We need an electric crop-spraying drone, the multirotor kind, for contractors who treat small and sloping fields where a tractor can't go. It has to lift 15 kg of liquid, with a tank that holds 16 litres, and give 15 minutes in the air on a charge. A full load should be out in six minutes or less, over a strip at least 4 m wide from about 2 m up, and it mustn't drip once the pilot shuts the spray off. He flies it by radio, with a live picture. If one motor quits over the field with a full tank, he should have a fair chance of setting it down.

One person drives it out in a van. Packed, it can take up no more than 1.25 m in width and 0.85 m in height, and he should have it ready in about five minutes without tools. With the battery in and the tank dry I want it under 25 kg. It takes off from farm tracks, so with the rotors turning it has to stay inside 3 m. It lives in sun, dust, rain and drifting farm chemicals. Farmers buy their own spray tips, the standard flat-fan sort with a 15 mm flange, and those have to fit.

We'll build about 300 a year. It's a middle-priced machine: cost matters, but not ahead of getting it home in one piece. We're a small drone workshop doing metal and plastic parts. Two limits: we don't work carbon fibre, and our moulds can't unscrew a thread.

**Design reasoning**

**1. What it has to lift**

The mass budget is 14 kg of aircraft, 6 kg of battery and 15 kg of liquid, 35 kg in all. Six rotors would carry 35 × 9.81 / 6 = 57 N each. I size on 62 N, to cover growth in mass. The structural case is one rotor at its 150 N peak, which it reaches for seconds to right the aircraft.

**2. Six rotors on a 1,800 mm circle**

- Four rotors can use larger propellers inside 3 m and would hover on less power, but with one dead they can't balance.
- Eight on the same circle stand 689 mm apart, so propellers shrink to about 600 mm. Disc area falls from 3.1 to 2.3 m² and hover power rises by about a sixth.
- Six stand 900 mm apart and take 812 mm propellers with 88 mm between tips. The whole spans 1,800 + 812 = 2,612 mm.

With one motor dead and its opposite idling, four rotors carry 372 / 4 = 93 N each. That is above their continuous 72 N but below 150 N: enough thrust to land on.

**3. Arms that fold down**

Folding sideways fails. The fold pins lie 408 mm from the centre, so neighbouring pins are also 408 mm apart, while each outer arm is 554 mm long from its pin. Folded arms would cross at one height. Folding down uses the space beside the tank. The pin is 597 mm above ground, so the lamp at the arm's end hangs 43 mm clear. This sets the arm height of 630 mm.

The pin lies 33 mm under the tube's axis, so lift presses the two knuckles' end faces together. A pin above the tube would let lift open the joint. At peak the moment about the pin is 150 × 0.492 = 74 N·m. With contact taken at the axis, that is 74 / 0.033 = 2.2 kN, or 29 MPa in double shear on a 7 mm stainless pin. A half-cone tongue on the fixed knuckle lies over the moving one, and a ribbed M45 × 2 sleeve wedges both by hand. Seven turns free it.

**4. Tubes and hub without carbon**

- Stubs are 40 × 1 mm aluminium 6061-T6. At the outer clamp's face, 150 × 745 / 1,165 mm³ = 96 MPa, against a yield of about 275.
- Outer tubes are 40 × 0.8 mm. Where they leave the knuckle, 150 × 414 / 947 = 66 MPa.
- A single 3 mm hub plate would take 112 N·m in bending: over a 60 mm strip, more than 1,200 MPa. Two plates 50 mm apart take it as push and pull, 112 / 0.053 = 2.1 kN, about 12 MPa in the same strip. Hence two routed phenolic plates, with two clamps and two upright webs for each arm.

**5. Drives**

Direct-drive outrunners need no gearbox.

| | Needed | Available |
|---|---|---|
| Torque in hover | 2.4 N·m at 2,300 rpm | 2.8 N·m continuous |
| Torque at peak | 5.9 N·m at 3,600 rpm | 6 N·m for seconds |
| Voltage at peak | 42 V | 44.4 V nominal, less late in a charge |

The peak sits so near both limits that thrust on a sagging pack must be worked out.

Two 6901 bearings carry the 12 mm shaft. The lower takes the thrust on its shoulder; a distance tube keeps the end screw's force off the balls. Vanes under the closed bell draw air through the windings.

The controller sits beside its motor under a finned die-cast cover. Mounted in the hub, it would send three heavy phase leads through the fold instead of two supply leads.

**6. Blades that stow along the arm**

Each blade turns on a steel bush 38 mm from the rotor's axis and folds inward over the tube. Spin pulls it straight. At 3,600 rpm the pull is 0.09 kg × 377² × 0.184 m = 2.35 kN. Beside the bore the eye has 122 mm², so 19 MPa on average; the peak at the bore must be set against the fatigue strength of warm, damp nylon. Blades are moulded in PA6-GF30, with the neck cored from below so that it cools without voids. They are fitted in weighed pairs.

**7. Liquid and battery under the hub**

The tank hangs between four splayed legs, held by lugs on the legs, and the battery lies in a well in its top. A battery above the hub would raise the centre of mass and crowd the electronics. Here it lifts over its tray's lips and the tank's tail and slides out to the rear, and the filler stands clear at the front.

The tank is rotationally moulded HDPE: at 300 a year a simple tool suits its hollow shape, and the threaded inserts are moulded in. They stray as it shrinks, so tray and pump plate have slots that point at their middles.

Legs and skids are 20 × 1 mm 7075 tube, with a yield of about 500 MPa. The whole weight on one skid end gives 343 × 156 / 270 = 198 MPa, so a skid stands 500 / 198 = 2.5 times the weight. In 6061 it would bend at 1.4 times.

**8. Spray**

Eight tips at 0.39 L/min give 3.1 L/min, within the bought pump's 5 L/min. They hang in pairs from the side and rear arms, each pair on a silicone boot that gives when struck. Diaphragm valves shut below 0.7 bar. The caps have M18 × 1.5 threads, whose core passes a 15 mm flange.

**9. Power, leads and hoses**

Hover takes 6 × 15.5 A plus 1.7 A, about 95 A, from a 12-cell 22 Ah pack. The flight controller limits the motors' sum to the plug's 175 A, about 1.5 times hover thrust. Arm leads run inside the tubes through a slit bung. Pump and meter part at two sealed plugs. Hose is 12 mm to the pump, then 8 mm up the front legs and along the arms.

**10. Making**

- Routed laminate: hub plates, deck, webs.
- Sawn tube: stubs, arms, legs, braces, skids, mast, nozzle rods.
- Extruded, then machined: knuckles, motor mounts, leg sockets, tank lugs. One section gives most of the form.
- Laser-cut aluminium: root clamps, pod plates, top plates, pump plate; the battery tray is also bent.
- Milled: saddles, propeller hubs. Turned: pins, shafts, bells, bushes, spacers.
- Die-cast: motor bases and controller covers, six of each per aircraft. Bearing seats are turned afterwards.
- Injection moulded: ASA shells, blades, tees, caps, sleeves. Cap and sleeve threads are turned after moulding, since the moulds can't unscrew.
- Bought: motor cores, controllers, bearings, battery, pump, meter, valves, tips, avionics, camera, handset.

**11. Assembly and service**

1. Screw clamps to the lower plate; add webs, distribution board and deck pillars.
2. Fit the belly shell with camera and aerials, then the landing frames.
3. Push in seals and stubs with their riveted knuckles.
4. Build each outer arm with its motor, pin it on and plug in its leads.
5. Close the upper plate; add deck, avionics and mast.
6. Build the tank with tray and pump, slide it between the legs and screw it to the lugs.
7. Fit nozzles and hoses, and test with water on a bench supply before any propeller goes on.
8. Fit canopy and blades; the battery goes in last.

Four screws free the canopy. Tips change by hand.

**12. Check against the brief**

The model that follows doesn't yet have the arm fuses called for below; they hold up its release.

- 15 kg in a 16-litre tank: the tank holds it, with 21 litres to the brim; the lift suffices by calculation, 62 N a rotor against 72 N continuous, to be tested.
- 15 minutes: enough for spraying by calculation, to be tested. A spraying flight, about 5 minutes at a mean 69 A and 10 at 44 A, uses 13 of 22 Ah; load after load, 15 minutes at 69 A take 17 Ah. A hover with the tank kept full falls short: at 62 N a rotor, 22 / 95 h = 14 minutes to a flat pack; at 57 N it is just under 16, with nothing in reserve. The buyer has yet to say whether he means that; if so, it needs a larger pack.
- Load out in six minutes: 15 / 3.1 = 4.8 by calculation; to be tested.
- 4 m strip, no drips: to be tested.
- Holding 2 m over slopes: not shown; the tank has a seat for a ground radar, but the radar isn't in the model yet.
- Inside 3 m: met, 2.61 m.
- Packed: met, 1.11 m wide and 0.76 m high.
- Under 25 kg dry: 20 kg on the budget; to be weighed.
- Five minutes, no tools: no tools needed; time to be tested. Forty-two sleeve turns are the price of a joint without play.
- One motor out: missed where a short in its feed is the cause, since that can stop all six. Otherwise thrust suffices for a short descent, above the motors' continuous rating; heat and control, above all in yaw, to be tested. The two rotors beside the dead one turn one way and the other two the other, so yaw can't be steered apart from tilt: the flight controller needs a mode that gives up heading.
- Standard tips: met, the 15 mm flange passes the caps' threads, whose core is over 16 mm.
- Radio and live picture: camera, video link and a handset with a screen are in; to be tested.
- Weather and chemicals: gaskets, glands and sealed plugs are in; to be tested. The motors draw in outside air and the SB175 plug is unsealed: winding coat, bearing seals and a plug boot have to be specified.
- No carbon, no unscrewing moulds: met; inside threads in moulded parts are turned.
- Cost: not costed.

Weak spots: the blades' first flap frequency is estimated at only 1.23 times top rotor speed, so they need a spin test. A short in one arm's feed can trip the pack's protection, which would stop all six rotors. Each feed needs a fuse at the distribution board that blows first. Its place on the board and its rating are still to be worked out: it has to guard the lead, yet carry the rotor's peak for seconds. That is 62 A at 42 V in the motor, so 62 × 42 / 44.4 = 59 A from the pack before the controller's losses. The battery plug is the only isolator. So that nobody reaches between live rotors for it, the handset has a guarded stop switch at which the flight controller stops every motor, and the motor controllers stop by themselves when the throttle pulses cease. Both are to be tried with the propellers off. A landing on one skid end at more than about 2.5 times the weight bends the skid. The same load bends the splayed legs, and skids this strong no longer give first, so a drop test must show that legs and tees stand as much.

design.py (build123d, millimetres) builds the pieces and their assembly, and ends with product, the parts list, where each made piece names the folder of its shop programs. Its other words: bodies: what moves as one, the first standing still; joins: how the copies of a body hold; joints: a tree, each at 0 in the pose drawn; stops: copies that meet at the end of a range; order: each copy with the way it comes from, and how far; show: about six seconds of the product at work; beside: lies by the product; slings: cloth or cord fast to two bodies; carries: the load of its use; yearly: how many are made in a year; spec: the ratings, loads, sizes and flows of such a product; drives: what moves each axis; tools: tool points with their payload; balances: it walks, flies, swims or balances; harnesses: wires and cables with their ends, holds and runs, cut to length; tolerances: datums, sizes and fits that matter, by piece. Part 1 of 4:

FILE: design.py
"""Six-rotor crop sprayer with folding arms and propellers, a tank for 16 litres (21 to the brim) and four twin nozzles."""
import collections
import functools
import math

from build123d import *


# ---- Layout: the nose is toward -y; _R is a distance along an arm from the centre
WHEELBASE = 1800
MOTOR_R = WHEELBASE / 2
ARM_Z = 630
ARMS = range(6)  # 0 is the right arm; they count anticlockwise from above
ARM_STEP = 60
SPRAY_ARMS = range(4)  # the side and rear arms
SIDES = (1, -1)
BOND = 0.1  # play of a glued seat, on the diameter
SLIT = 1.5  # of every pinch clamp
CLAMP_PLAY = 0.1  # of a metal pinch clamp before it is drawn shut, on the diameter
LEAD, TUBE_LEAD = 0.5, 0.4  # lead-in chamfers
PITCH = {3: 0.5, 4: 0.7, 5: 0.8}
CLEAR = {3: 3.4, 4: 4.5, 5: 5.5}
PILOT_D = 2.4  # for 2.9 thread-forming screws
PRESS_NUT_D = 4.2

# ---- Hub; heights from the arm plane
HUB_R = 173
LOBE_HALF, HUB_NOTCH, ARM_FACE = 34, (150, 56), (-62, 42)
PLATE_T, PLATE_INSET = 3, 7
CLAMP_H, CLAMP_T, CLAMP_POST, CLAMP_SLIT_Z = 50, 6, 24, 8
CLAMP_POST_W, JAW_GAP, CLAMP_BRIDGE = 8, 2.5, 4
CLAMP_RS = (104, 152)
KEY_HOLE_D = 3.1  # takes the end of an M3 screw that clocks and stops a tube
TAB_L, TAB_STEP, TAB_PLAY, RELIEF_D = 8, 19, 0.15, 2.4  # the webs' tabs and their slots
PLATE_Z = CLAMP_H / 2
PLATE_TOP = PLATE_Z + PLATE_T
HATCH_D = 160  # wiring hatch of the upper plate
DECK_W, DECK_L, DECK_T = 64, 200, 3
DECK_SCREWS = [(x, y) for x in (12, -12) for y in (94, -94)]
PILLARS, PILLAR_AF = [(0, y) for y in (39.5, -39.5)], 5.5  # prop the deck at both ends of the gyros' case
SHELL_T = 2
SHELL_BLEND, BOSS_BLEND = SHELL_T / 2, SHELL_T / 4  # inside corners of walls, and roots of bosses
BELLY_Z, BELLY_TOP, BELLY_DRAFT = -38, 26, 3
BELLY_SCREWS = [(x, y) for x in (22, -22) for y in (135, -135)]
Gland = collections.namedtuple("Gland", "thread flats height cable")
POWER_GLAND, POWER_PORTS = Gland(16, 19, 22, 8.5), [(x, 84) for x in (-14, 14)]  # battery leads
LOOM_GLAND, LOOM_PORT = Gland(12, 15, 19, 6.2), (70, 40)  # spray loom
GLAND_PITCH, GLAND_THREAD_L, GLAND_NUT_H, GLAND_PLAY, GLAND_ROOM = 1.5, 10, 5, 0.3, 11
AERIALS, AERIAL_LEAN, AERIAL_STUD, AERIAL_NUT = [(x, 113) for x in (116, -116)], 35, (6, 6), (10, 3)
LEG_GASKET_T, LEG_GASKET_W = 10, 6  # squeezed to 8
GASKET_T, GASKET_W = 3, 4
SEAM_Z, SKIRT_LEAN, SKIRT_LAP = 26.5, 25, 2.3
GATE_LAND_X = HUB_R + 1.6
# y, half width of the crown, foot of its flank, height of the crown, of its edge, of the wing
ROOF = [(-220, 84, 128, 37, 34, 32), (-165, 100, 136, 51, 47, 44), (-110, 114, 140, 61, 53, 47),
        (-55, 104, 122, 68, 62, 43), (0, 94, 111, 72, 68, 50), (55, 87, 109, 73, 70, 43),
        (110, 81, 106, 67, 64, 44), (165, 74, 102, 50, 48, 39), (220, 66, 98, 28, 26, 22)]
FANG = [(46, 32), (51, 29), (53, 3), (57, 3), (76, SEAM_Z)]  # the canopy's edge beside the camera: x, z
NOSE_LIP_INSET, GASKET_FITTED = 0.5, 2  # the canopy's lip behind the camera, and the gasket under it
CANOPY_SCREWS = [(x, y) for x in (41, -41) for y in (-136, 152)]
CAMERA, CAMERA_Z, CAMERA_LAMP_X, CAMERA_SCREW_X = (98, 25, 32), 12, 34, 24
NOSE_PORT_D = 12
SIDE_PORT = (95, 6)  # y, z of the antenna lead's way in
SEAL_D, SEAL_FLANGE = 46, (52, 6)
BOARD_FLAT, BOARD_T, BOARD_LIFT = 52, 2, 6  # distribution board, centre to edge
PILLAR_L = CLAMP_H + PLATE_T - BOARD_LIFT - BOARD_T
BATTERY_PADS, BATTERY_PAD_BORE = [(x, 0) for x in (-10, 10)], 6.3
BOARD_SCREW_R, BOARD_SCREW_ANGLES = 52, (90, 210, 330)
VOLTS, MOTOR_AMPS, PUMP_AMPS, AVIONICS_AMPS, LAMP_VOLTS = 44.4, 15.5, 1.4, 0.3, 12  # in the hover with a full tank
LAMP_AMPS = 0.063
CONTROL_NETS = ["M3", "M4", "M5", "M6", "M1", "M2", "PUMP", "FLOW", "+5V", "GND"]
SPRAY_NETS = ["+5V", "FLOW", "PUMP", "GND", "GND"]
AUTOPILOT, POWER_UNIT, RECEIVER = (54, 72, 16), (54, 36, 15), (52, 42, 14)
POWER_UNIT_Y, RECEIVER_Y = 64, -64
MAST_ARM, MAST_R, MAST_OFFSET, MAST_D, MAST_L = 1, 198, -33, 12, 112
MAST_EARS = (5, 10)  # under the screw's head, and round its thread and point
PUCK_D, PUCK_H = 66, 14

# ---- Arm and fold; the knuckles are measured from the faces where they butt
TUBE_D = 40
STUB_R, STUB_WALL, TUBE_WALL = 98, 1, 0.8
BUNG_R, BUNG_T, ARM_LEAD_D, ARM_LEAD_Z = 109, 5, 9.8, -10
BUTT_R = 418
KNUCKLE_L, KNUCKLE_D, KNUCKLE_BORE, STUB_SEAT = 77, 44, 36, 18
COLLAR_D, COLLAR_L, ROOT_BLEND, NECK_BLEND = 50, 8, 8.5, 5.5
KNUCKLE_ROWS, KNUCKLE_ANGLES = (-66, -35), (0, 90, 180)
RIVETS = [(x, a) for x in KNUCKLE_ROWS for a in KNUCKLE_ANGLES]
RIVET_D, RIVET_HOLE_D = 3.2, 3.3
FLUTE_D, FLUTE_DEPTH, FLUTE_ANGLES = 16, 1.3, range(-30, 211, 30)  # round the collar
PIN_X, PIN_Z, PIN_D = -10, -33, 7
FORK_W, FORK_L, FORK_GAP, EYE_R = 28, 25, 12, 7
HEEL_Z = PIN_Z + PIN_X  # the hanging arm's butt face lies on the heel
NECK_D, NECK_BORE, NECK_L, WEB_L, WEB_Z = 39, 34, 25, 8, -46
NECK_FLARE = 1  # chamfer over which the leads bend
TONGUE_L, TONGUE_D = 24, (47, 45.4)  # each knuckle has half of this cone, and the sleeve wedges them together
THREAD_D, THREAD_PITCH, THREAD_END, TUBE_SEAT = 45, 2, 68, 28  # M45 x 2
THREAD_RELIEF_D, TUBE_PIN_X, TUBE_PIN = 42.4, 62, (3, 4)  # the pin lies under the thread's root
SLEEVE_X, SLEEVE_L, SLEEVE_D, SLEEVE_RIBS, SLEEVE_TURNS = 11, 60, 54, 30, 7  # when tight it has 3 mm left for wear
SLEEVE_PLAIN = 17
FOLD = 90
CLIP_GROOVE, CLIP_T = 5, 0.7  # DIN 6799
TUBE_R, TUBE_L = BUTT_R + TUBE_SEAT, 500
TIP_R = TUBE_R + TUBE_L
LEAD_PORT_R, LEAD_PORT_D = 790, 21  # its grommet passes an XT60 plug

# ---- Pod; x from the rotor's axis, z from the tube's
RING_D = 43
MOUNT_L, MOUNT_TOP, MOUNT_FOOT = 92, 25, -37
WING_W, WING_L, WING_T, SPINE_W = 65, 44, 3, 18
EAR_T, FOOT_W, FOOT_T = 4, 33, 3
MOUNT_PINCH_X, PINCH_Z = (-28, 0, 28), -28
MOUNT_SLOT_X, MOUNT_SLOT = (-14, 14), (22, 6)
MOTOR_SCREWS = [(x, y) for x in (16, -16) for y in (27.5, -27.5)]
SADDLE_R, SADDLE_L, SADDLE_W = 724, 14, 36
POD_PLATE_T = 1.5
POD_Z = MOUNT_TOP + POD_PLATE_T
COVER_X, COVER_SHOULDER, COVER_W, COVER_H, COVER_T = (-170, -47), -78, 46, 23, 1.5
COVER_EAR_T = 3
SADDLE_SCREWS = [(SADDLE_R - MOTOR_R, y) for y in (14, -14)]
NOSE_SCREWS = [(-55, y) for y in (20, -20)]
FIN_X, FIN_L, FIN_H, FIN_STEP = -113, 60, 4, 5.5
LENS_D, LENS_H, LENS_SPIGOT = 44, 16, 8
LAMP_BOARD_D, LAMP_BOARD_T = 33.6, 1.6

# ---- Motor; z from the underside of its base
MOTOR_D, BASE_H, BASE_T, BASE_BOSS_H = 92, 18.5, 1.5, 8
TOWER_D, TOWER_BORE, TOWER_H = 28, 21, 43.5
SHAFT_D, BEARING_D, BEARING_W, INNER_RING_D = 12, 24, 6, 15.8  # bearing 6901
BEARING_SEAT, BELL_SEAT = BEARING_D - 0.01, SHAFT_D + 0.03  # press fits
SHAFT_SEAT = SHAFT_D - 0.01  # slides into the inner rings
BEARING_ZS = (6.5, TOWER_H - BEARING_W)
END_FLOAT = 0.15  # under the upper outer ring, so that the end screw can't draw both bearings onto the tower
SHOULDER_ZS = (BEARING_ZS[0] + BEARING_W, BEARING_ZS[1] - END_FLOAT)  # the lower one takes the thrust
STATOR_D, STATOR_H, STATOR_Z, SLOTS, MAGNETS = 81, 20, 22, 36, 42
YOKE_D, YOKE_BORE, YOKE_Z = 90, 87, (20, 45.5)
BELL_UNDER, BELL_TOP = 49, 54.5
SHAFT_HEAD = (16, 2.5)  # pilots the propeller hub
SHAFT_SHORT = 1  # so that the end screw clamps inner rings, spacers and bell, past the balls
FAN_R, FAN_Z, FAN_SLOTS, FAN_SLOT_W = 31, 46, 16, 10  # vanes under the bell draw air up through the windings
AIR_R, AIR_D, AIR_ANGLES = 37.5, 7, [a + b for a in (-90, 0, 90) for b in (-14, 0, 14)]  # cooling air inlets
PHASE_X, PHASE_Z, PHASE_STEP = -29, 10, 5

# ---- Propeller; z from the top of the bell
PROP_D, PIVOT_R, TOE = 812, 38, 3
BLADE_L = PROP_D / 2 - PIVOT_R
ROOT_R, ROOT_T, SHIM_T = 12, 10, 1
ROOT_WEB = 6  # between the grooves of the eye that carries the blade's whole pull
ROOT_GROOVE_R, ROOT_GROOVE_W, ROOT_GROOVE_ARC = 8.3, 2.2, 220  # the grooves end short of the neck
SHIM_D, ROOT_BEVEL, ROOT_DRAFT = 20, 0.5, 2  # outside its washers the eye slopes into the neck, with no step
ROOT_STOP = [(4, ROOT_R), (16, ROOT_R)]  # its flank runs out into the neck, and leaves no notch
YOKE_T, YOKE_DISC, BLOCK_W, TOP_PLATE_T = 8, 40, 16, 3
BLOCK_L = 2 * (PIVOT_R - ROOT_R - 0.45)  # its corners stop the folded blades
BUSH_D, WAVE_GAP = 10, 1.2  # the bolt is tight on the bush; a wave spring sets the blade's friction
BLOCK_TOP = YOKE_T + ROOT_T + 2 * SHIM_T + WAVE_GAP
HUB_SCREWS = [(x, y) for x in (13, -13) for y in (8, -8)]
HUB_BORES, HUB_BORE_D = [(0, y) for y in (17, 0, -17)], 12
BLADE_Z = POD_Z + BELL_TOP + YOKE_T + SHIM_T + ROOT_T / 2
SHANK_T, SHANK_END = 9.8, 68  # the neck leaves the eye as a rounded bar, and tapers into the aerofoil
SHANK_FULL = 5  # of the bar's section: 2 is an ellipse, 6 nearly square
# Slots core the neck from below and leave four ribs; at both ends x, y, height of the floor, width at z = 0
SHANK_SLOTS = [((7, 6, 1, 1.5), (60, 11.5, 3.5, 6)), ((9, 0, 1, 1.5), (60, 0, 2.5, 8)),
               ((7, -6, 1, 1.5), (53, -12, -1.5, 8.5))]
SHANK_SLOT_BLEND = 0.6
# distance from the bolt, leading edge, chord, pitch angle, thickness, rise; the thickness resists flutter
BLADE = [(2, 11.5, 23, 0, SHANK_T, 0), (ROOT_R, 12.2, 24.4, 0, SHANK_T, 0), (22, 14, 28, 4, ROOT_T, 0),
         (42, 18, 42, 13, 8, 0), (SHANK_END, 24, 62, 18, 5.6, 1),
         (100, 28, 73, 18, 5, 2), (145, 29, 69, 15, 4.8, 2), (200, 27, 59, 13, 4.3, 2), (260, 24, 50, 11, 3.6, 2),
         (315, 21, 42, 9, 2.9, 1), (350, 18, 36, 8, 2.3, 0), (BLADE_L, 10, 24, 8, 1.8, 0)]
BLADE_EDGE_T = 0.8  # the edges are rounded off from this thickness at least, so that they fill
BAND_R, BAND_W, BAND_T = 648, 4, 2.5
BAND_PARK = BAND_R - BAND_W / 2 - (BUTT_R + SLEEVE_X + SLEEVE_L)  # slid off the blades, against the sleeve

# ---- Landing gear
LEG_D, LEG_WALL, LEG_Y, SPLAY = 20, 1, 70, 20
TRACK, SKID_L = 664, 496
SHOE_D, SHOE_L, SHOE_END, SHOE_GROOVES = 32, 52, 4, (16, 32)
SKID_Z = SHOE_D / 2
BRACE_Z, LUG_Z, SPLITTER_Z = 210, 386, 425
TEE_D, TEE_RUN, TEE_BRANCH, TEE_SEAT, TEE_BOSS, TEE_BOSS_H = 25, 44, 36, 11, 16.5, 8
LEG_RING_D, LEG_PINCH, LEG_EARS = 25, 17, (13, 2 * EAR_T + SLIT)
SOCKET_L, SOCKET_SCREW, LEG_BOLT_END = 40, (5, 17.5), 20
SOCKET_PAD_X, SOCKET_PAD = 3, (15, 2 * SOCKET_SCREW[1] + 9)  # away from the slit, so that the jaws are free
LUG_L, LUG_W, LUG_T, LUG_SCREW_Y = 23, 45, 3, 17.5

# ---- Tank; in the product's frame
TANK_T, TANK_ROUND, TANK_BLEND = 2.3, 12, 6
WAIST_X, WAIST_Z = 184, 370
# corners of the widest line from nose to tail, and how the faces above and below each stretch lean in
WAIST = [(0, -290, 402), (64, -290, 402), (WAIST_X, -116, WAIST_Z), (WAIST_X, 120, WAIST_Z), (120, 228, WAIST_Z),
         (0, 228, WAIST_Z)]
WAIST_LEAN = [(12, 23), (16, 8), (SPLAY, 6), (10, 14), (6, 14)]
FLOOR_Y, FLOOR_Z, FLOOR_RISE = -200, 232, 9  # it drains to the front
BILGES = [(58, 0, 15), (128, 19, 47)]  # x, height over the floor, slope
TANK_TOP, TANK_SHOULDER = (0, 215, 446), (158, 0, 418)
WELL_Y, WELL_Z = (-152, 160), 402  # the battery's place
NOSE_Y, NOSE_D, NOSE_TOP, CHIN = -248, 142, 490, (-322, 446, 36)
SEAT_HALVES, SEAT_L, SEAT_H = (44, 36), 145, 3
RADAR_POINTS = [(x, s) for x in (35, -35) for s in (-16, -48, -80)]
NECK_TOP, FILLER_D = 520, 80
OUTLET_Y, OUTLET_Z, OUTLET_BORE = -180, 213, 25
Neck = collections.namedtuple("Neck", "d blend pitch ridge crest play turns lead_in")
FILLER = Neck(109, 6, 7, 2.8, 1.5, 0.7, 2, 8.5)  # ridge and play allow for 1% on the diameter
OUTLET = Neck(40, 4, 5, 2, 1.4, 0.5, 2, 6.2)
NECK_FLANK = 15  # trapezoidal, so that a cap cannot ride over it
CAP_T, CAP_H, CAP_SEAL_T, CAP_SEAL_FITTED = 3, 31, 3, 2.3
CAP_SKIN, GROOVE_PLAY = 1.4, 0.6  # behind and across a cap's groove
CAP_MOUTH = 0.3  # the mouth's chamfer starts so far outside the groove's root
CAP_WING_H, CAP_WING_TURN = 5, 22
OUTLET_CAP_H, ELBOW_THREAD, ELBOW_BOSS, ELBOW_DROP, ELBOW_TURN = 20, 16, 3, 11, 18
STRAINER_D, STRAINER_H = 23, 34
INSERT_D, INSERT_L, INSERT_TAP = 8, 13, 8
INSERT_WAIST_D, INSERT_WAIST_Z = 6.6, 5
INSERT_CLEAR, INSERT_SLOT_L = 5.5, 7  # holes and slots over the inserts, which stray as the tank shrinks
TRAY_T, TRAY_LIP, TRAY_CORNER = 2, 18, 3  # stiff enough for the tumbler
BATTERY, BATTERY_Y = (174, 224, 94), -26
HANDLE, HANDLE_Z, HANDLE_BAR = (124, 38, 16), 40, 12  # on the battery's rear end
STRAP_W, STRAP_T = 25, 1.5
TRAY_HALF = BATTERY[0] / 2 + STRAP_T + 1
TRAY_SCREWS = [(x, y) for x in (102, -102) for y in (72, -72)]
PUMP_Y, PUMP_PLATE, PUMP_PLATE_T = 40, (106, 130), 5
PUMP_PLATE_SCREWS = [(x, y) for x in (44, -44) for y in (56, -56)]
PUMP_SCREWS = [(x, y) for x in (30, -30) for y in (5, -35)]
PUMP_PORT, PUMP_AXIS_Z = (38, 38), -28
METER_AT, METER_L, METER_AXIS_Z = (84, -42), 58, -14
METER_SCREWS = [(METER_AT[0] + x, METER_AT[1]) for x in (21, -21)]

# ---- Drop nozzle; z from the tube's axis
FLANGE_D, FLANGE_T, CONE_L, SPIGOT_L = 52, 3, 20, 14
FLANGE_SCREWS = [(18, 12), (-18, -12)]
FLANGE_BLEND = FLANGE_T / 2  # at the cone's foot and floor
ROD_D, BOOT_D, BOOT_WALL, BOOT_L = 14, 20, 3.4, 38
BOOT_RING = (19.5, 20.7, 5)  # as crimped
VALVE_Z, VALVE_SEAT, INLET_X, INLET_TOP = -192, 8, -19, 26
STEM_D, STEM_L, BARREL_D, BARREL_END = 16, 36, 20, -34
FORK_Z, BRANCH_ANGLE, BRANCH_D, BRANCH_L = -48, 36, 18, 34  # M18 x 1.5: its core passes a standard tip's 15 mm flange
NOZZLE_PITCH, TIP_FLANGE = 1.5, 2
NOZZLE_SEAL, NOZZLE_SEAL_FITTED = (9, 16, 1.5), 1.2  # under the stem and under each tip
UNION_AT, UNION_TILT, UNION_L = (-66, 0, -74), 38, 36
HOSE_D = 8

HANDSET_AT, HANDSET_TURN, HANDSET = (-925, 10, 0), -16, (190, 160, 36)

X, Y, Z = Vector(1, 0, 0), Vector(0, 1, 0), Vector(0, 0, 1)
UP = (Align.CENTER, Align.CENTER, Align.MIN)
DOWN = (Align.CENTER, Align.CENTER, Align.MAX)
CUT = Mode.SUBTRACT


# ======== Shared features
def sin(a):
    return math.sin(math.radians(a))


def cos(a):
    return math.cos(math.radians(a))


def tan(a):
    return math.tan(math.radians(a))


def polar(angle, r, across=0):
    return (r * cos(angle) - across * sin(angle), r * sin(angle) + across * cos(angle))


def outline(points, plane=Plane.XY):
    """A face with straight sides."""
    return Face(Wire.make_polygon([plane.from_local_coords(p) for p in points]))


def half_section(points, axis=Axis.Z):
    """Points (radius, distance along the axis) as a face to revolve."""
    return outline(points, Plane.XZ) if axis == Axis.Z else outline([(x, r) for r, x in points])


def rod(at, along, d, length, mode=Mode.ADD, end_d=None):
    with Locations(Plane(at, z_dir=along)):
        if end_d:
            Cone(d / 2, end_d / 2, length, align=UP, mode=mode)
        else:
            Cylinder(d / 2, length, align=UP, mode=mode)


def plain(at, along, d, depth):
    return {"at": Vector(at), "along": Vector(along), "d": d, "depth": depth}


def tapped(at, along, size, depth, blind=False):
    return {**plain(at, along, size - PITCH[size], depth + 3 * PITCH[size] * blind), "tap": size, "tap_depth": depth}


def pinch(middle, along, ear=EAR_T):
    """An M3 screw's way across a slit: clear in the near ear, tapped in the far one."""
    middle = Vector(middle)
    return [plain(middle - along * (ear + SLIT / 2), along, CLEAR[3], ear),
            tapped(middle + along * SLIT / 2, along, 3, ear)]


def slit(toward):
    """Opens a clamp from its axis outward, in the plane y = 0."""
    with Locations(Plane((0, 0, 0), x_dir=Y, z_dir=toward)):
        Box(SLIT, 200, 50, align=UP, mode=CUT)


def drill(holes):
    for h in holes:
        rod(h["at"], h["along"], h["d"], h["depth"], CUT)
        if "tap" in h:
            rod(h["at"], h["along"], h["tap"], h["tap_depth"], CUT)


def pierce(holes):
    for d, points in holes.items():
        with Locations(points):
            Hole(d / 2)


def on_circle(sketch, d):
    return [v for v in sketch.vertices() if abs(math.hypot(v.X, v.Y) - d / 2) < 0.01]


def rounded_block(facets, radius, inset=0):
    """The body behind the facets (point, outward normal), its edges rounded."""
    with BuildPart() as block:
        Box(2000, 2000, 2000)
        for point, normal in facets:
            split(bisect_by=Plane(point, z_dir=normal).offset(-radius), keep=Keep.BOTTOM)
        offset(amount=radius - inset, kind=Kind.ARC)
    return block.part


def make_tube(d, wall, length, holes=(), leading=None):
    """leading: where the chamfered end lies, which is pushed through clamps."""
    with BuildPart() as tube:
        with BuildSketch(Plane.YZ):
            Circle(d / 2)
            Circle(d / 2 - wall, mode=CUT)
        extrude(amount=length)
        if leading is not None:
            rim = tube.edges().filter_by_position(Axis.X, leading - 1, leading + 1)
            chamfer(rim.sort_by(SortBy.RADIUS)[-1], TUBE_LEAD)
        drill(holes)
    return tube.part


def make_hexagon(flats, height, bore=0):
    with BuildPart() as hexagon:
        with BuildSketch():
            RegularPolygon(flats / 2, 6, major_radius=False)
        extrude(amount=height)
        if bore:
            Hole(bore / 2)
    return hexagon.part


def make_ring(bore, d, thickness):
    with BuildPart() as ring:
        Cylinder(d / 2, thickness, align=UP)
        Hole(bore / 2)
    return ring.part


# ======== Hub shells
HUB_QUARTER = [(HUB_R, LOBE_HALF), HUB_NOTCH, *(polar(ARM_STEP, HUB_R, t) for t in ARM_FACE)]
HUB_HALF = HUB_QUARTER + [(-x, y) for x, y in reversed(HUB_QUARTER)]
HUB_CORNERS = [Vector(s * x, s * y) for s in SIDES for x, y in HUB_HALF]
NOSE_WALL = Pos(0, -HUB_QUARTER[-1][1], BELLY_TOP) * Rot(BELLY_DRAFT, 0, 0) * Pos(0, 0, CAMERA_Z - BELLY_TOP)
FLANK = (HUB_CORNERS[2] - HUB_CORNERS[1]).normalized()
FLANK_POINT = HUB_CORNERS[1] + FLANK * (SIDE_PORT[0] - HUB_NOTCH[1]) + Z * BELLY_TOP
SIDE_WALL = Plane(FLANK_POINT, x_dir=FLANK, z_dir=Z).location * Rot(BELLY_DRAFT, 0, 0) * Pos(0, 0, SIDE_PORT[1] - BELLY_TOP)


def spot(place, x=0, y=0, z=0):
    return (place * Pos(x, y, z)).position


def way(place, direction):
    return spot(place, *direction) - place.position


def hub_outline(inset, z=0, radius=8):
    """The hub's plan: a flat at each arm, at nose and tail, and a waist beside each side arm."""
    corners = []
    for a, b, c in zip(HUB_CORNERS[-1:] + HUB_CORNERS, HUB_CORNERS, HUB_CORNERS[1:] + HUB_CORNERS):
        m, n = Z.cross(b - a).normalized(), Z.cross(c - b).normalized()
        corners.append(b + (m + n) * (inset / (1 + m.dot(n))))
    with BuildSketch(Plane.XY.offset(z)) as plan:
        Polygon(*corners, align=None)
        fillet(plan.vertices(), radius)
    return plan.sketch.face()


def roof_section(row, wall):
    """Across the canopy: a crown, a hollow flank and a low wing on each side."""
    y, crown, foot, top, edge, wing = row
    peak, brow = Vector(0, 2 * top - edge - wall), Vector(crown - wall / 3, edge - wall)
    valley, rim = Vector(foot - wall / 3, wing - wall), Vector(HUB_R + 30, wing - 12 - wall)
    right = [brow + (peak - brow) * 0.05, brow + (valley - brow) * 0.2, valley + (brow - valley) * 0.4,
             valley + (rim - valley) * 0.15]
    with BuildSketch(Plane.XZ.offset(-y)) as across:
        with BuildLine():
            Bezier(right[0], brow, right[1])
            Line(right[1], right[2])
            Bezier(right[2], valley, right[3])
            Polyline(right[3], rim, (rim.X, -10))
            mirror(about=Plane.YZ)
            Bezier((-right[0].X, right[0].Y), peak, right[0])
            Line((-rim.X, -10), (rim.X, -10))
        make_face()
    return across.sketch.face()


@functools.cache
def canopy_body(wall):
    with BuildPart() as body:
        loft([hub_outline((z - SEAM_Z) * tan(SKIRT_LEAN) - SKIRT_LAP + wall / cos(SKIRT_LEAN), z) for z in (-wall - 1, 80)],
             ruled=True)
        loft([roof_section(row, wall) for row in ROOF], mode=Mode.INTERSECT)
        fillet(body.edges(Select.NEW), SHELL_BLEND + SHELL_T - wall)
    return body.part


def under_canopy(lift=0):
    """All that lies below the canopy's edge, which drops to a fang on each side of the camera."""
    with BuildPart() as below:
        with Locations((0, 0, SEAM_Z + lift)):
            Box(600, 600, 120, align=DOWN)
        front = Plane.XZ.offset(148).shift_origin((0, -148, lift))
        edge = [(-x, z) for x, z in reversed(FANG)] + FANG
        extrude(outline([*edge, (FANG[-1][0], 60), (-FANG[-1][0], 60)], front), 152, -Y, mode=CUT)
        extrude(outline([*edge, (FANG[-1][0], -20), (-FANG[-1][0], -20)], front), 152, -Y)
    return below.part


def nose_lip():
    """Where the canopy's edge rises over the camera, this lip goes on down and presses the gasket"""
    foot, root = BELLY_TOP + GASKET_FITTED, FANG[0][1] + 0.4
    levels = ((foot, (root - foot) * tan(BELLY_DRAFT)), (root, 0))
    with BuildPart() as lip:
        loft([hub_outline(NOSE_LIP_INSET + draft, z) for z, draft in levels], ruled=True)
        loft([hub_outline(NOSE_LIP_INSET + SHELL_T - draft, z) for z, draft in levels], ruled=True, mode=CUT)
        Box(FANG[1][0] + FANG[2][0], 300, 200, align=(Align.CENTER, Align.MAX, Align.CENTER), mode=Mode.INTERSECT)
    return lip.part


def make_canopy():
    with BuildPart() as room:
        add(canopy_body(SHELL_T))
        for x, y in CANOPY_SCREWS:
            rod((x, y, PLATE_TOP), Z, 9.4, 40, CUT, end_d=10.8)
            fillet(room.edges(Select.NEW), BOSS_BLEND)
    with BuildPart() as canopy:
        add(canopy_body(0))
        add(room.part, mode=CUT)
        add(under_canopy(), mode=CUT)
        add(nose_lip())
        Box(2 * GATE_LAND_X, 600, 200, mode=Mode.INTERSECT)  # a narrow land for the gate at each side
        for x, y in CANOPY_SCREWS:  # screw wells
            rod((x, y, PLATE_TOP + SHELL_T), Z, 6.4, 40, CUT, end_d=7.8)
            rod((x, y, PLATE_TOP), Z, CLEAR[3], SHELL_T, CUT)
    return canopy.part


GLAND_Z = -PLATE_TOP - SHELL_T
GLAND_HOLES = {POWER_GLAND.thread + GLAND_PLAY: POWER_PORTS, LOOM_GLAND.thread + GLAND_PLAY: [LOOM_PORT]}


def belly_body(wall):
    with BuildPart() as body:
        loft([hub_outline((BELLY_TOP - z) * tan(BELLY_DRAFT) + wall, z) for z in (BELLY_Z + wall, BELLY_TOP + wall)],
             ruled=True)
        fillet(body.edges().group_by(Axis.Z)[0], 4 - wall)
        with BuildSketch(Plane.XY.offset(GLAND_Z + wall)):  # wells, in which the glands clamp it to the plate
            with Locations((0, POWER_PORTS[0][1])):
                SlotCenterToCenter(math.dist(*POWER_PORTS), POWER_GLAND.flats + GLAND_ROOM + 2 * wall)
            with Locations(LOOM_PORT):
                Circle((LOOM_GLAND.flats + GLAND_ROOM) / 2 + wall)
        extrude(amount=BELLY_Z - GLAND_Z, taper=-BELLY_DRAFT, mode=CUT)
        floor = body.faces().sort_by(Axis.Z)[0]
        fillet([e for mouth in floor.inner_wires() for e in mouth.edges()], SHELL_BLEND + SHELL_T - wall)
        fillet(body.faces().filter_by(Plane.XY).group_by(Axis.Z)[1].edges(), SHELL_BLEND + wall)
    return body.part


def leg_x(z):
    return TRACK / 2 - (z - SKID_Z) * tan(SPLAY)


def leg_crossings(z):
    """Where the legs pass a level of the hub; x points outboard."""
    return [Location((s * leg_x(ARM_Z + z), t * LEG_Y), 90 - 90 * s) for s in SIDES for t in SIDES]


def leg_way(grow):
    """A level section of a leg's socket, grown all round."""
    with BuildSketch() as plan:
        SlotOverall(LEG_RING_D / cos(SPLAY) + 2 * grow, LEG_RING_D + 2 * grow)
        for x, (deep, wide) in ((SOCKET_PAD_X, SOCKET_PAD), (2 - LEG_PINCH, LEG_EARS)):
            with Locations((x / cos(SPLAY), 0)):
                RectangleRounded(deep / cos(SPLAY) + 2 * grow, wide + 2 * grow, 1 + grow)
    return plan.sketch


BELLY_HOLES = [plain(spot(wall, x, -1), way(wall, Y), d, SHELL_T + 2) for wall, x, d in (
    (NOSE_WALL, 0, NOSE_PORT_D), (NOSE_WALL, CAMERA_SCREW_X, CLEAR[3]), (NOSE_WALL, -CAMERA_SCREW_X, CLEAR[3]),
    (SIDE_WALL, 0, NOSE_PORT_D))]
ARM_PORTS = [plain(polar(ARM_STEP * k, HUB_R + 1), polar(ARM_STEP * k, -1), SEAL_D, 8) for k in ARMS]


def make_belly_shell(drilled=True):
    with BuildPart() as belly:
        add(belly_body(0))
        add(belly_body(SHELL_T), mode=CUT)
        boss = -PLATE_TOP - BELLY_Z - SHELL_T
        for x, y in BELLY_SCREWS:
            rod((x, y, -PLATE_TOP), -Z, 6.2, boss + 0.5, end_d=6.6)
            fillet(belly.edges(Select.NEW), BOSS_BLEND)
            rod((x, y, -PLATE_TOP), -Z, PILOT_D, boss, CUT)
        for place in leg_crossings(BELLY_Z + SHELL_T / 2):
            extrude(Pos(0, 0, BELLY_Z) * place * leg_way(1), SHELL_T, Z, mode=CUT)
        pierce({**GLAND_HOLES, AERIAL_STUD[0] + GLAND_PLAY: AERIALS})
        drill((ARM_PORTS + BELLY_HOLES) * drilled)
    return belly.part


def make_canopy_gasket():
    with BuildPart() as gasket:
        extrude(hub_outline(0), GASKET_T, Z)
        extrude(hub_outline(GASKET_W), GASKET_T, Z, mode=CUT)
    return gasket.part


def make_leg_gasket():
    """Shuts the gap between belly and lower plate round a leg's socket"""
    with BuildPart() as gasket:
        extrude(leg_way(LEG_GASKET_W), LEG_GASKET_T)
        extrude(leg_way(0.5), LEG_GASKET_T, mode=CUT)
    return gasket.part


# ======== Tank
TANK_FLOOR = Pos(0, FLOOR_Y, FLOOR_Z) * Rot(FLOOR_RISE, 0, 0)
PUMP_SEAT = TANK_FLOOR * Pos(0, PUMP_Y - FLOOR_Y, 0)
TANK_FRONT = Pos(WAIST[0]) * Rot(90 + WAIST_LEAN[0][1], 0, 0)  # y runs up the slope, z out of it
TRAY_SEAT = Pos(0, BATTERY_Y, WELL_Z)
LUG_REACH = (leg_x(WAIST_Z) - WAIST_X) * cos(SPLAY)  # from a leg's axis to the tank's flank
LEGS = [(s, t) for s in SIDES for t in SIDES]  # right rear, right front, left rear, left front


def on_leg(side, end, z):
    """On a leg's axis at that height: z up the leg, x outboard."""
    return Pos(side * leg_x(z), end * LEG_Y, z) * Rot(0, 0, 90 - 90 * side) * Rot(0, -SPLAY, 0)


LUG_POINTS = [on_leg(s, t, LUG_Z) * Pos(-LUG_REACH, u * LUG_SCREW_Y, 0) * Rot(0, 90, 0) for s, t in LEGS for u in SIDES]
TRAY_POINTS = [TRAY_SEAT * Pos(x, y) for x, y in TRAY_SCREWS]
PUMP_POINTS = [PUMP_SEAT * Pos(x, y) * Rot(180, 0, 0) for x, y in PUMP_PLATE_SCREWS]
INSERTS = LUG_POINTS + TRAY_POINTS + PUMP_POINTS + [TANK_FRONT * Pos(x, s, SEAT_H) for x, s in RADAR_POINTS]
TANK_MOUTHS = [plain((0, NOSE_Y, NECK_TOP), -Z, FILLER_D, TANK_T + 1),
               plain((0, OUTLET_Y, OUTLET_Z), Z, OUTLET_BORE, TANK_T + 1)]


def tank_facets():
    half = []
    for a, b, (above, below) in zip(WAIST, WAIST[1:], WAIST_LEAN):
        along = (Vector(b) - Vector(a)).normalized()
        out = along.cross(Z).normalized()
        half += [(Vector(a), out * cos(lean) + out.cross(along) * sin(lean)) for lean in (above, -below)]
    half += [(spot(TANK_FLOOR, x, 0, z), way(TANK_FLOOR, (sin(slope), 0, -cos(slope))))
             for x, z, slope in [(0, 0, 0), *BILGES]]
    half += [(Vector(TANK_TOP), Vector(0, sin(3), cos(3))), (Vector(TANK_SHOULDER), Vector(sin(42), 0, cos(42)))]
    return half + [(Vector(-p.X, p.Y, p.Z), Vector(-n.X, n.Y, n.Z)) for p, n in half if n.X > 0.01]


def tank_nose(wall):
    """The round tower under the filler, cut back underneath to a chin."""
    y, z, lean = CHIN
    with BuildPart() as nose:
        with Locations(Pos(0, NOSE_Y, NOSE_TOP - wall) * Rot(0, 0, 90)):
            Cone(NOSE_D / 2 + 6 - wall, NOSE_D / 2 - wall, 150, align=DOWN)
        split(bisect_by=Plane((0, y, z), z_dir=(0, -cos(lean), -sin(lean))).offset(-wall), keep=Keep.BOTTOM)
        fillet([e for e in nose.edges() if e.geom_type != GeomType.LINE and e.bounding_box().max.Z > WAIST_Z], 8 - wall)
    return nose.part


def thread_turn(neck, r, crest):
    """One turn of a neck thread's ridge, standing on that radius and rising from z = 0."""
    foot = crest / 2 + (neck.ridge + 0.3) * tan(NECK_FLANK)
    section = half_section([(r - 0.3, -foot), (r + neck.ridge, -crest / 2), (r + neck.ridge, crest / 2), (r - 0.3, foot)])
    return Solid.sweep(section, Edge.make_helix(neck.pitch, neck.pitch, r), is_frenet=True)


def tank_neck(neck, wall):
    with BuildPart() as spout:
        rod((0, 0, wall), Z, neck.d - 2 * wall, 40)
        fillet(spout.edges().group_by(Axis.Z)[0], neck.blend - wall)
        for k in range(0 if wall else neck.turns):
            add(Pos(0, 0, neck.lead_in + k * neck.pitch) * thread_turn(neck, neck.d / 2, neck.crest))
    return spout.part


def radar_seat(wall):
    """Foot and face of the flat seat under the chin."""
    # It stands out, so that the mould can part through both necks
    (top, bottom), levels = SEAT_HALVES, []
    for z in (-SEAT_H, SEAT_H - wall):
        grow = 2.5 * (SEAT_H - z) - 2.7 * wall
        right = [(bottom + grow, -SEAT_L - grow), (top + grow, 8 + grow)]
        levels.append(outline(right + [(-x, y) for x, y in reversed(right)], Plane(TANK_FRONT).offset(z)))
    return levels


def make_tank_insert(bored=True):
    """Moulded in: its waist takes the pull, and its knurl the screw's torque."""
    r, bulb = INSERT_D / 2, INSERT_D / 2 - INSERT_L
    with BuildPart() as insert:
        with BuildSketch(Plane.XZ):
            with BuildLine():
                Polyline((0, -INSERT_L), (0, 0), (r, 0), (r, -1))
                Spline((r, -1), (INSERT_WAIST_D / 2, -INSERT_WAIST_Z), (r, bulb), tangents=[(0, -1), (0, -1)])
                CenterArc((0, bulb), r, -90, 90)
            make_face()
        revolve()
        drill([plain((0, 0, 0), -Z, 4, INSERT_TAP)] * bored)
    return insert.part


def insert_boss(wall):
    """The wall closes over the back of each insert, so no hole passes it"""
    r = INSERT_D / 2 + wall - 0.2
    with BuildPart() as boss:
        rod((0, 0, 0), -Z, 2 * r, INSERT_L + wall)
        fillet(boss.edges().group_by(Axis.Z)[0], r - 0.2)
        rod((0, 0, 0), -Z, 2 * r + wall, INSERT_WAIST_Z - 0.5, end_d=2 * r)  # thicker at its root
    return boss.part


@functools.cache
def tank_body(wall):
    with BuildPart() as body:
        add(rounded_block(tank_facets(), TANK_ROUND, wall))
        with BuildSketch(Plane.YZ) as well:
            front, back = WELL_Y[0] - 0.8 * wall, WELL_Y[1] + 0.8 * wall
            Polygon((front, WELL_Z - wall), (back, WELL_Z - wall), (back + 24, NECK_TOP - wall),
                    (front - 8, NECK_TOP - wall), align=None)
            fillet(well.vertices().group_by(Axis.Y)[0], 8 + wall)
        extrude(amount=WAIST_X + 10, both=True, mode=CUT)
        fillet(body.edges(Select.NEW), TANK_BLEND - wall)
        add(tank_nose(wall))
        if wall:
            fillet(body.edges(Select.NEW), 1.4 * wall)
        loft(radar_seat(wall), ruled=True)
        for y, z, inward, neck in ((NOSE_Y, NECK_TOP, -Z, FILLER), (OUTLET_Y, OUTLET_Z, Z, OUTLET)):
            add(Plane((0, y, z), x_dir=X, z_dir=inward) * tank_neck(neck, wall))
            if wall:
                fillet(body.edges(Select.NEW), wall)
        room = insert_boss(wall) if wall else make_tank_insert(bored=False)
        for place in INSERTS:
            add(place * room, mode=CUT)
    return body.part


def make_tank():
    with BuildPart() as tank:
        add(tank_body(0))
        add(tank_body(TANK_T), mode=CUT)
        drill(TANK_MOUTHS)
    return tank.part


# ======== Blades; they are weighed, and fitted in pairs that match within 0.2 g
def aerofoil(row):
    """Points round a section, from the middle of its back by the trailing edge."""
    x, lead, chord, angle, thick, rise = row
    shank = min(max((SHANK_END - x) / (SHANK_END - ROOT_R), 0), 1)  # 1 at the eye, 0 along the aerofoil
    points = []
    for turn in range(90, 450, 15):
        s = (1 - cos(turn)) / 2  # 0 at the leading edge, 1 at the trailing edge
        camber = 0.16 * chord * s * (1 - s) * min(angle / 8, 1)
        foil, bar = abs(sin(turn)) * (1.4 - 0.95 * s), (1 - abs(cos(turn)) ** SHANK_FULL) ** (1 / SHANK_FULL)
        depth = max(thick * (foil + shank * (bar - foil)), BLADE_EDGE_T) if turn % 180 else 0
        y, z = polar(angle, lead - s * chord, camber + math.copysign(depth / 2, sin(turn)))
        points.append(Vector(x, y, z + rise))
    return points


def shank_slot(inner, outer):
    """The room under a slot's sloping floor, with round ends and draft."""
    a, b = (Vector(x, y) for x, y, _, _ in (inner, outer))
    near, far = (w / 2 + ROOT_T * tan(ROOT_DRAFT) for *_, w in (inner, outer))
    along, flank = (b - a).normalized(), math.degrees(math.acos((near - far) / (b - a).length))
    left, right = (along.rotate(Axis.Z, s * flank) for s in SIDES)
    run = Vector(outer[:3]) - Vector(inner[:3])
    with BuildPart() as slot:
        with BuildSketch(Plane.XY.offset(-ROOT_T)):
            with BuildLine():
                ThreePointArc(a + left * near, a - along * near, a + right * near)
                Line(a + right * near, b + right * far)
                ThreePointArc(b + right * far, b + along * far, b + left * far)
                Line(b + left * far, a + left * near)
            make_face()
        extrude(amount=2 * ROOT_T, taper=ROOT_DRAFT)
        split(bisect_by=Plane(inner[:3], z_dir=run.cross(Z.cross(run))), keep=Keep.BOTTOM)
        fillet(slot.faces().sort_by(Axis.Z)[-1].edges(), SHANK_SLOT_BLEND)
    return slot.part


def make_blade_ccw():
    sections = [Face(Wire([Edge.make_spline(p := aerofoil(row), periodic=True, parameters=list(range(len(p) + 1)))]))
                for row in BLADE]
    rim = ROOT_T / 2 - ROOT_BEVEL
    eye = [(0, ROOT_T / 2), (SHIM_D / 2, ROOT_T / 2), (ROOT_R - rim * tan(ROOT_DRAFT), rim)]
    with BuildPart() as blade:
        revolve(half_section([*eye, (ROOT_R, 0), *((r, -z) for r, z in eye[::-1])]).rotate(Axis.Z, 180))
        extrude(outline([(x, -y) for x, y in ROOT_STOP] + ROOT_STOP[::-1]), 2, both=True,
                taper=ROOT_DRAFT)  # meets the hub's block
        loft(sections)
        split(bisect_by=Plane.YZ.offset(0.3 - ROOT_R))  # land of the gate
        rod((0, 0, -ROOT_T), Z, BUSH_D, 2 * ROOT_T, CUT)
        for s in SIDES:  # the root is cored under its washers
            with BuildSketch(Plane((0, 0, s * ROOT_T / 2), x_dir=X, z_dir=-s * Z)):
                with BuildLine(mode=Mode.PRIVATE):
                    arc = CenterArc((0, 0), ROOT_GROOVE_R, 180 - ROOT_GROOVE_ARC / 2, ROOT_GROOVE_ARC)
                SlotArc(arc, ROOT_GROOVE_W)
            extrude(amount=(ROOT_T - ROOT_WEB) / 2, taper=10, mode=CUT)
        for ends in SHANK_SLOTS:
            add(shank_slot(*ends), mode=CUT)
    return blade.part


def make_blade_cw():
    with BuildPart() as blade:
        mirror(make_blade_ccw(), Plane.XZ)
    return blade.part


def cover_body(wall):
    """The controller's cover: sloping sides, and a nose that narrows toward the motor."""
    facets = [((0, 0, COVER_H), Z), ((0, 0, -10), -Z), ((COVER_X[0], 0, 0), (-cos(6), 0, sin(6))),
              ((COVER_X[1] + 8, 0, 0), X), ((COVER_SHOULDER, 0, COVER_H), (sin(9), 0, cos(9)))]
    for s in SIDES:
        facets += [((COVER_SHOULDER, s * COVER_W / 2, 0), (sin(turn), s * cos(turn), tan(7))) for turn in (0, 19)]
    return rounded_block(facets, 3, wall)


COVER_MOUTH = Plane((COVER_X[1], 0, 0), z_dir=(cos(3), 0, sin(3)))


def make_controller_cover():
    with BuildPart() as cover:
        add(cover_body(0))
        with BuildSketch(Plane.XY.offset(COVER_H - 1)):
            with Locations((FIN_X, 0)), GridLocations(0, FIN_STEP, 1, 7):
                SlotOverall(FIN_L, 2)
        extrude(amount=FIN_H + 1, taper=3)
        with BuildSketch():
            with Locations([(x + 3, y) for x, y in SADDLE_SCREWS]):
                SlotCenterToCenter(6, 8)
            with Locations([(x, 0.85 * y) for x, y in NOSE_SCREWS]):
                SlotCenterToCenter(6, 8, rotation=90)
        extrude(amount=COVER_EAR_T, taper=3)
        add(cover_body(COVER_T), mode=CUT)
        split(bisect_by=Plane.XY)
        split(bisect_by=COVER_MOUTH, keep=Keep.BOTTOM)
        drill([plain(p, Z, CLEAR[3], COVER_EAR_T) for p in SADDLE_SCREWS + NOSE_SCREWS])
    return cover.part


CLAMP_POINTS = [polar(ARM_STEP * k, r, s * CLAMP_POST) for k in ARMS for r in CLAMP_RS for s in SIDES]
SOCKET_Z = ARM_Z - PLATE_TOP
SOCKET_POINTS = [(s * (leg_x(SOCKET_Z) + SOCKET_SCREW[0]), t * LEG_Y + u * SOCKET_SCREW[1]) for s, t in LEGS for u in SIDES]
BOARD_SCREWS = [polar(a, BOARD_SCREW_R) for a in BOARD_SCREW_ANGLES]
STUB_KEYS = [polar(ARM_STEP * k, CLAMP_RS[0]) for k in ARMS]
LOWER_PLATE_HOLES = {CLEAR[3]: CLAMP_POINTS + BELLY_SCREWS + PILLARS, PRESS_NUT_D: BOARD_SCREWS,
                     CLEAR[5]: SOCKET_POINTS + AERIALS}
UPPER_PLATE_HOLES = {CLEAR[3]: CLAMP_POINTS + STUB_KEYS, PRESS_NUT_D: DECK_SCREWS + CANOPY_SCREWS, CLEAR[5]: AERIALS}
DECK_HOLES = {CLEAR[3]: DECK_SCREWS + PILLARS}
HUB_WEBS = [Rot(0, 0, ARM_STEP * k) * Pos(sum(CLAMP_RS) / 2, s * CLAMP_POST) for k in ARMS for s in SIDES]
TAB_SLOTS = [web * Pos(s * TAB_STEP / 2, 0) for web in HUB_WEBS for s in SIDES]


def tab_slot():
    """The cutter runs out sideways at both ends, so that the tab bears on their whole width."""
    with BuildSketch() as slot:
        Rectangle(TAB_L - 1, PLATE_T + TAB_PLAY)
        with GridLocations(TAB_L + TAB_PLAY - RELIEF_D, 0, 2, 1):
            SlotCenterToCenter(PLATE_T + 2 * TAB_PLAY, RELIEF_D, rotation=90)
    return slot.sketch


def hub_web_outline():
    with BuildSketch() as web:
        Rectangle(CLAMP_RS[1] - CLAMP_RS[0] - CLAMP_T - 1, CLAMP_H)
        with GridLocations(TAB_STEP, CLAMP_H, 2, 2):
            Rectangle(TAB_L, 2 * PLATE_T)
            with GridLocations(TAB_L + RELIEF_D, 0, 2, 1):
                SlotCenterToCenter(1, RELIEF_D, rotation=90, mode=CUT)
        chamfer([v for v in web.vertices() if abs(v.Y) > PLATE_TOP - 0.01], 2 * LEAD)
    return web.sketch

def make_hub_web():
    """Stands between an arm's two clamps, and passes the arm's bending into both plates as push and pull."""
    with BuildPart() as web:
        extrude(hub_web_outline(), PLATE_T)
    return web.part


def hub_plate():
    with BuildPart() as plate:
        extrude(hub_outline(PLATE_INSET), PLATE_T, Z)
        for place in TAB_SLOTS:
            extrude(place * tab_slot(), PLATE_T, Z, mode=CUT)
    return plate.part


def make_lower_plate():
    with BuildPart() as plate:
        add(hub_plate())
        pierce(LOWER_PLATE_HOLES | GLAND_HOLES)
    return plate.part


def make_upper_plate():
    with BuildPart() as plate:
        add(hub_plate())
        pierce({**UPPER_PLATE_HOLES, HATCH_D: [(0, 0)]})
    return plate.part


def deck_outline():
    with BuildSketch() as plan:
        Rectangle(DECK_W, DECK_L)
        chamfer(plan.vertices(), 13)
        fillet(plan.vertices(), 6)
    return plan.sketch


def make_deck():
    with BuildPart() as deck:
        extrude(deck_outline(), DECK_T)
        pierce(DECK_HOLES)
    return deck.part


ROOT_CLAMP_HOLES = [*(tapped((0, s * CLAMP_POST, -PLATE_Z), Z, 3, 8.5, True) for s in SIDES),
                    tapped((0, -CLAMP_POST, PLATE_Z), -Z, 3, 8.5, True),
                    tapped((0, 0, PLATE_Z), -Z, 3, PLATE_Z - TUBE_D / 2 + 1),
                    plain((0, CLAMP_POST, PLATE_Z), -Z, CLEAR[3], PLATE_Z - CLAMP_SLIT_Z - SLIT / 2),
                    tapped((0, CLAMP_POST, CLAMP_SLIT_Z - SLIT / 2), -Z, 3, 10.5, True)]


def jaw_gap():
    """Frees the lower jaw and its ear from the post: the slit, the ear's flank and underside, and the ring's back."""
    flank, ring = CLAMP_POST + CLAMP_POST_W / 2, TUBE_D / 2 + 3
    with BuildSketch() as gap:
        Circle(ring + JAW_GAP)
        Rectangle(flank, CLAMP_H, align=(Align.MIN, Align.MAX), mode=Mode.INTERSECT)
        with Locations((0, CLAMP_SLIT_Z)):
            Rectangle(flank + JAW_GAP, 2 * CLAMP_SLIT_Z + JAW_GAP, align=(Align.MIN, Align.MAX))
        Circle(ring, mode=CUT)
        Rectangle(2 * flank, 2 * CLAMP_SLIT_Z, mode=CUT)
        with Locations((0, CLAMP_SLIT_Z)):
            Rectangle(flank + JAW_GAP, SLIT, align=(Align.MIN, Align.CENTER))
    return gap.sketch


def root_clamp_section():
    """Both posts stand solid between the plates. The pinch screw lifts a free jaw, so no plate has to give."""
    with BuildSketch() as section:
        Circle(TUBE_D / 2 + 3)
        with Locations((-CLAMP_POST, 0)):
            RectangleRounded(CLAMP_POST_W, CLAMP_H, 0.5)
        with Locations((CLAMP_POST + (JAW_GAP + CLAMP_BRIDGE) / 2, 0)):
            RectangleRounded(CLAMP_POST_W + JAW_GAP + CLAMP_BRIDGE, CLAMP_H, 0.5)
        fillet([v for v in on_circle(section, TUBE_D + 6) if v.X < 0 or v.Y > 0], 2)
        Rectangle(CLAMP_POST_W, PLATE_Z, align=(Align.CENTER, Align.MIN))  # boss of the key screw
        Circle((TUBE_D + CLAMP_PLAY) / 2, mode=CUT)
        add(jaw_gap(), mode=CUT)
    return section.sketch


def make_root_clamp():
    with BuildPart() as clamp:
        extrude(Plane.YZ * root_clamp_section(), CLAMP_T / 2, both=True)
        drill(ROOT_CLAMP_HOLES)
    return clamp.part


def make_root_seal():
    bore, (flange, thick) = TUBE_D / 2 - 0.45, SEAL_FLANGE
    with BuildPart() as seal:
        revolve(half_section([(bore, -6), (SEAL_D / 2 - 0.8, -6), (SEAL_D / 2 + 0.55, -4.5), (SEAL_D / 2 + 0.55, 0),
                              (flange / 2, 0), (flange / 2 - 0.4, thick), (bore + 1, thick), (bore, thick - 2)]))
        fillet(seal.edges().group_by(Axis.Z)[-1].sort_by(SortBy.RADIUS)[-1], 2)
    return seal.part


def make_mast_foot():
    """Clamps round a stub and carries the antenna's mast beside it."""
    with BuildPart() as foot:
        with BuildSketch(Plane.YZ):
            Circle(TUBE_D / 2 + 3)
            with Locations(((MAST_EARS[1] - MAST_EARS[0]) / 2, PINCH_Z + 3)):
                RectangleRounded(sum(MAST_EARS) + SLIT, 16, 2)
            with Locations((MAST_OFFSET + 8, 0)):
                Rectangle(12, 16)
        extrude(amount=6, both=True)
        rod((0, MAST_OFFSET, -10), Z, MAST_D + 6, 38)
        rod((0, MAST_OFFSET, 4), Z, MAST_D + BOND, 30, CUT)
        rod((0, MAST_OFFSET, 4), -Z, MAST_D - 3, 30, CUT)
        chamfer(foot.edges().group_by(Axis.Z)[-1], LEAD)
        rod((-10, 0, 0), X, TUBE_D, 20, CUT)
        with Locations((0, 0, PINCH_Z)):
            Box(20, SLIT, 24, mode=CUT)
        drill([plain((0, 0, PINCH_Z), -Y, CLEAR[3], MAST_EARS[0] + SLIT),
               plain((0, 0, PINCH_Z), Y, PILOT_D, MAST_EARS[1] + SLIT)])
    return foot.part


def make_mast():
    return make_tube(MAST_D, TUBE_WALL, MAST_L)


STUB_L = BUTT_R - STUB_SEAT - STUB_R


def round_tube(x, angle, d):
    return Pos(x, 0, 0) * Rot(angle - 90, 0, 0) * Pos(0, 0, d / 2)


STUB_HOLES = [plain((CLAMP_RS[0] - STUB_R, 0, TUBE_D / 2), -Z, KEY_HOLE_D, 3),
              *(plain(p.position, way(p, -Z), RIVET_HOLE_D, 3)
                for p in (round_tube(BUTT_R - STUB_R + x, a, TUBE_D) for x, a in RIVETS))]
KNUCKLE_HOLES = [plain((p := round_tube(x, a, KNUCKLE_D)).position, way(p, -Z), RIVET_HOLE_D, 4) for x, a in RIVETS]
ARM_KNUCKLE_HOLES = [plain((TUBE_PIN_X, THREAD_D / 2, 0), -Y, TUBE_PIN[0], 4)]
ARM_TUBE_HOLES = [plain((LEAD_PORT_R - TUBE_R, 0, TUBE_D / 2), -Z, LEAD_PORT_D, 8),
                  plain((MOTOR_R - TUBE_R, 0, TUBE_D / 2), -Z, KEY_HOLE_D, 3),
                  plain((TUBE_PIN_X - TUBE_SEAT, TUBE_D / 2, 0), -Y, TUBE_PIN[0], 3)]
FLUTES = [polar(a, (COLLAR_D + FLUTE_D) / 2 - FLUTE_DEPTH) for a in FLUTE_ANGLES]


def make_arm_stub():
    return make_tube(TUBE_D, STUB_WALL, STUB_L, STUB_HOLES, leading=0)


def make_stub_bung():
    """Shuts the stub's inner end and grips the arm's leads, which go in through its slit"""
    with BuildPart() as bung:
        with BuildSketch():
            Circle(TUBE_D / 2 - STUB_WALL + 0.2)
            with Locations((-ARM_LEAD_Z, 0)):
                Circle(ARM_LEAD_D / 2 - 0.1, mode=CUT)
                Rectangle(TUBE_D, 0.4, align=(Align.MIN, Align.CENTER), mode=CUT)
        extrude(amount=BUNG_T)
    return bung.part


def make_arm_tube():
    return make_tube(TUBE_D, TUBE_WALL, TUBE_L, ARM_TUBE_HOLES, leading=TUBE_L)


def keyhole(d, blend, bore=0, foot=HEEL_Z):
    """A knuckle's section: a barrel with the hinge's fin under it."""
    with BuildSketch() as section:
        Circle(d / 2)
        Rectangle(FORK_W, -foot, align=(Align.CENTER, Align.MAX))
        fillet([v for v in on_circle(section, d) if v.Y < -1], blend)
        if bore:
            Circle(bore / 2, mode=CUT)
    return section.sketch


def fork_side():
    """The fork seen along its pin: round in front, with a heel behind."""
    r = -PIN_X - 0.5
    with BuildSketch() as side:
        with BuildLine():
            Polyline((PIN_X, PIN_Z - r), (PIN_X - 5, HEEL_Z), (-KNUCKLE_L, HEEL_Z), (-KNUCKLE_L, COLLAR_D), (0, COLLAR_D),
                     (0, -COLLAR_D / 2 - 1), (PIN_X + r, PIN_Z))
            CenterArc((PIN_X, PIN_Z), r, -90, 90)
        make_face()
    return side.sketch


def make_root_knuckle():
    seat = (TUBE_D + BOND) / 2
    with BuildPart() as knuckle:
        extrude(Plane.YZ * keyhole(KNUCKLE_D, ROOT_BLEND), FORK_L, -X)
        extrude(Plane.YZ * keyhole(COLLAR_D, ROOT_BLEND), COLLAR_L, -X)
        extrude(Plane.XZ * fork_side(), COLLAR_D, both=True, mode=Mode.INTERSECT)
        drill([plain((0, *p), -X, FLUTE_D, COLLAR_L) for p in FLUTES])
        with Locations((-FORK_L, 0, 0)):
            Cylinder(KNUCKLE_D / 2, KNUCKLE_L - FORK_L, rotation=(0, 90, 0), align=DOWN)
        revolve(half_section([(TONGUE_D[0] / 2, 0), (TONGUE_D[0] / 2, SLEEVE_X), (TONGUE_D[1] / 2, TONGUE_L),
                              ((NECK_D + BOND) / 2, TONGUE_L), ((NECK_D + BOND) / 2, 0)], Axis.X), Axis.X, 180)
        revolve(half_section([(0, -KNUCKLE_L), (seat + LEAD, -KNUCKLE_L), (seat, LEAD - KNUCKLE_L), (seat, -STUB_SEAT),
                              (KNUCKLE_BORE / 2, -STUB_SEAT), (KNUCKLE_BORE / 2, -LEAD), (KNUCKLE_BORE / 2 + LEAD, 0),
                              (0, 0)], Axis.X), Axis.X, mode=CUT)
        with Locations((0, 0, PIN_Z + EYE_R + 0.5)):
            Box(2 * FORK_L + 2, FORK_GAP, 30, align=DOWN, mode=CUT)
        rod((PIN_X, -FORK_W, PIN_Z), Y, PIN_D, 2 * FORK_W, CUT)
        drill(KNUCKLE_HOLES)
    return knuckle.part


EYE_W = FORK_GAP - 0.2


def neck_section():
    """The neck is cut down above the axis, where the tongue lies on it; below, it keeps its half of the cone."""
    half = NECK_D / 2 + NECK_BLEND
    with BuildSketch() as section:
        with BuildLine():
            CenterArc((0, 0), NECK_D / 2, 0, 180)
            CenterArc((half, 0), NECK_BLEND, 180, 90)
            CenterArc((-half, 0), NECK_BLEND, 270, 90)
            Polyline((half, -NECK_BLEND), (half, WEB_Z - 1), (-half, WEB_Z - 1), (-half, -NECK_BLEND))
        make_face()
    return section.sketch


LOCK_CONE = [(TONGUE_D[1] / 2, TONGUE_L), (TONGUE_D[0] / 2, SLEEVE_X), (TONGUE_D[0] / 2, WEB_L)]
ARM_KNUCKLE_BORE = [((TUBE_D + BOND) / 2 + LEAD, THREAD_END), ((TUBE_D + BOND) / 2, THREAD_END - LEAD),
                    ((TUBE_D + BOND) / 2, TUBE_SEAT), (NECK_BORE / 2 + LEAD, TUBE_SEAT), (NECK_BORE / 2, TUBE_SEAT - LEAD)]


def make_arm_knuckle():
    thread, relief = THREAD_D / 2, THREAD_RELIEF_D / 2
    with BuildPart() as knuckle:
        extrude(Plane.YZ * keyhole(TONGUE_D[0], NECK_BLEND, foot=WEB_Z), WEB_L, X)
        revolve(half_section([(0, WEB_L), (0, NECK_L), (relief, NECK_L), (relief, TONGUE_L), *LOCK_CONE],
                             Axis.X).rotate(Axis.X, -90), Axis.X)
        extrude(Plane.YZ * neck_section(), NECK_L, X, mode=Mode.INTERSECT)
        revolve(half_section([(0, NECK_L), (relief, NECK_L), (relief, TUBE_SEAT), (thread, TUBE_SEAT),
                              (thread, THREAD_END - 1.2), (thread - 1.2, THREAD_END), (0, THREAD_END)],
                             Axis.X).rotate(Axis.X, -90), Axis.X)
        with BuildSketch(Plane.XZ):
            with Locations((PIN_X, PIN_Z)):
                Circle(EYE_R)
                Rectangle(-PIN_X, 2 * EYE_R, align=(Align.MIN, Align.CENTER))
        extrude(amount=EYE_W / 2, both=True)
        revolve(half_section([(0, 0), (0, THREAD_END), *ARM_KNUCKLE_BORE, (NECK_BORE / 2, NECK_FLARE),
                              (NECK_BORE / 2 + NECK_FLARE, 0)], Axis.X), Axis.X, mode=CUT)
        rod((PIN_X, -FORK_W, PIN_Z), Y, PIN_D, 2 * FORK_W, CUT)
        drill(ARM_KNUCKLE_HOLES)
    return knuckle.part
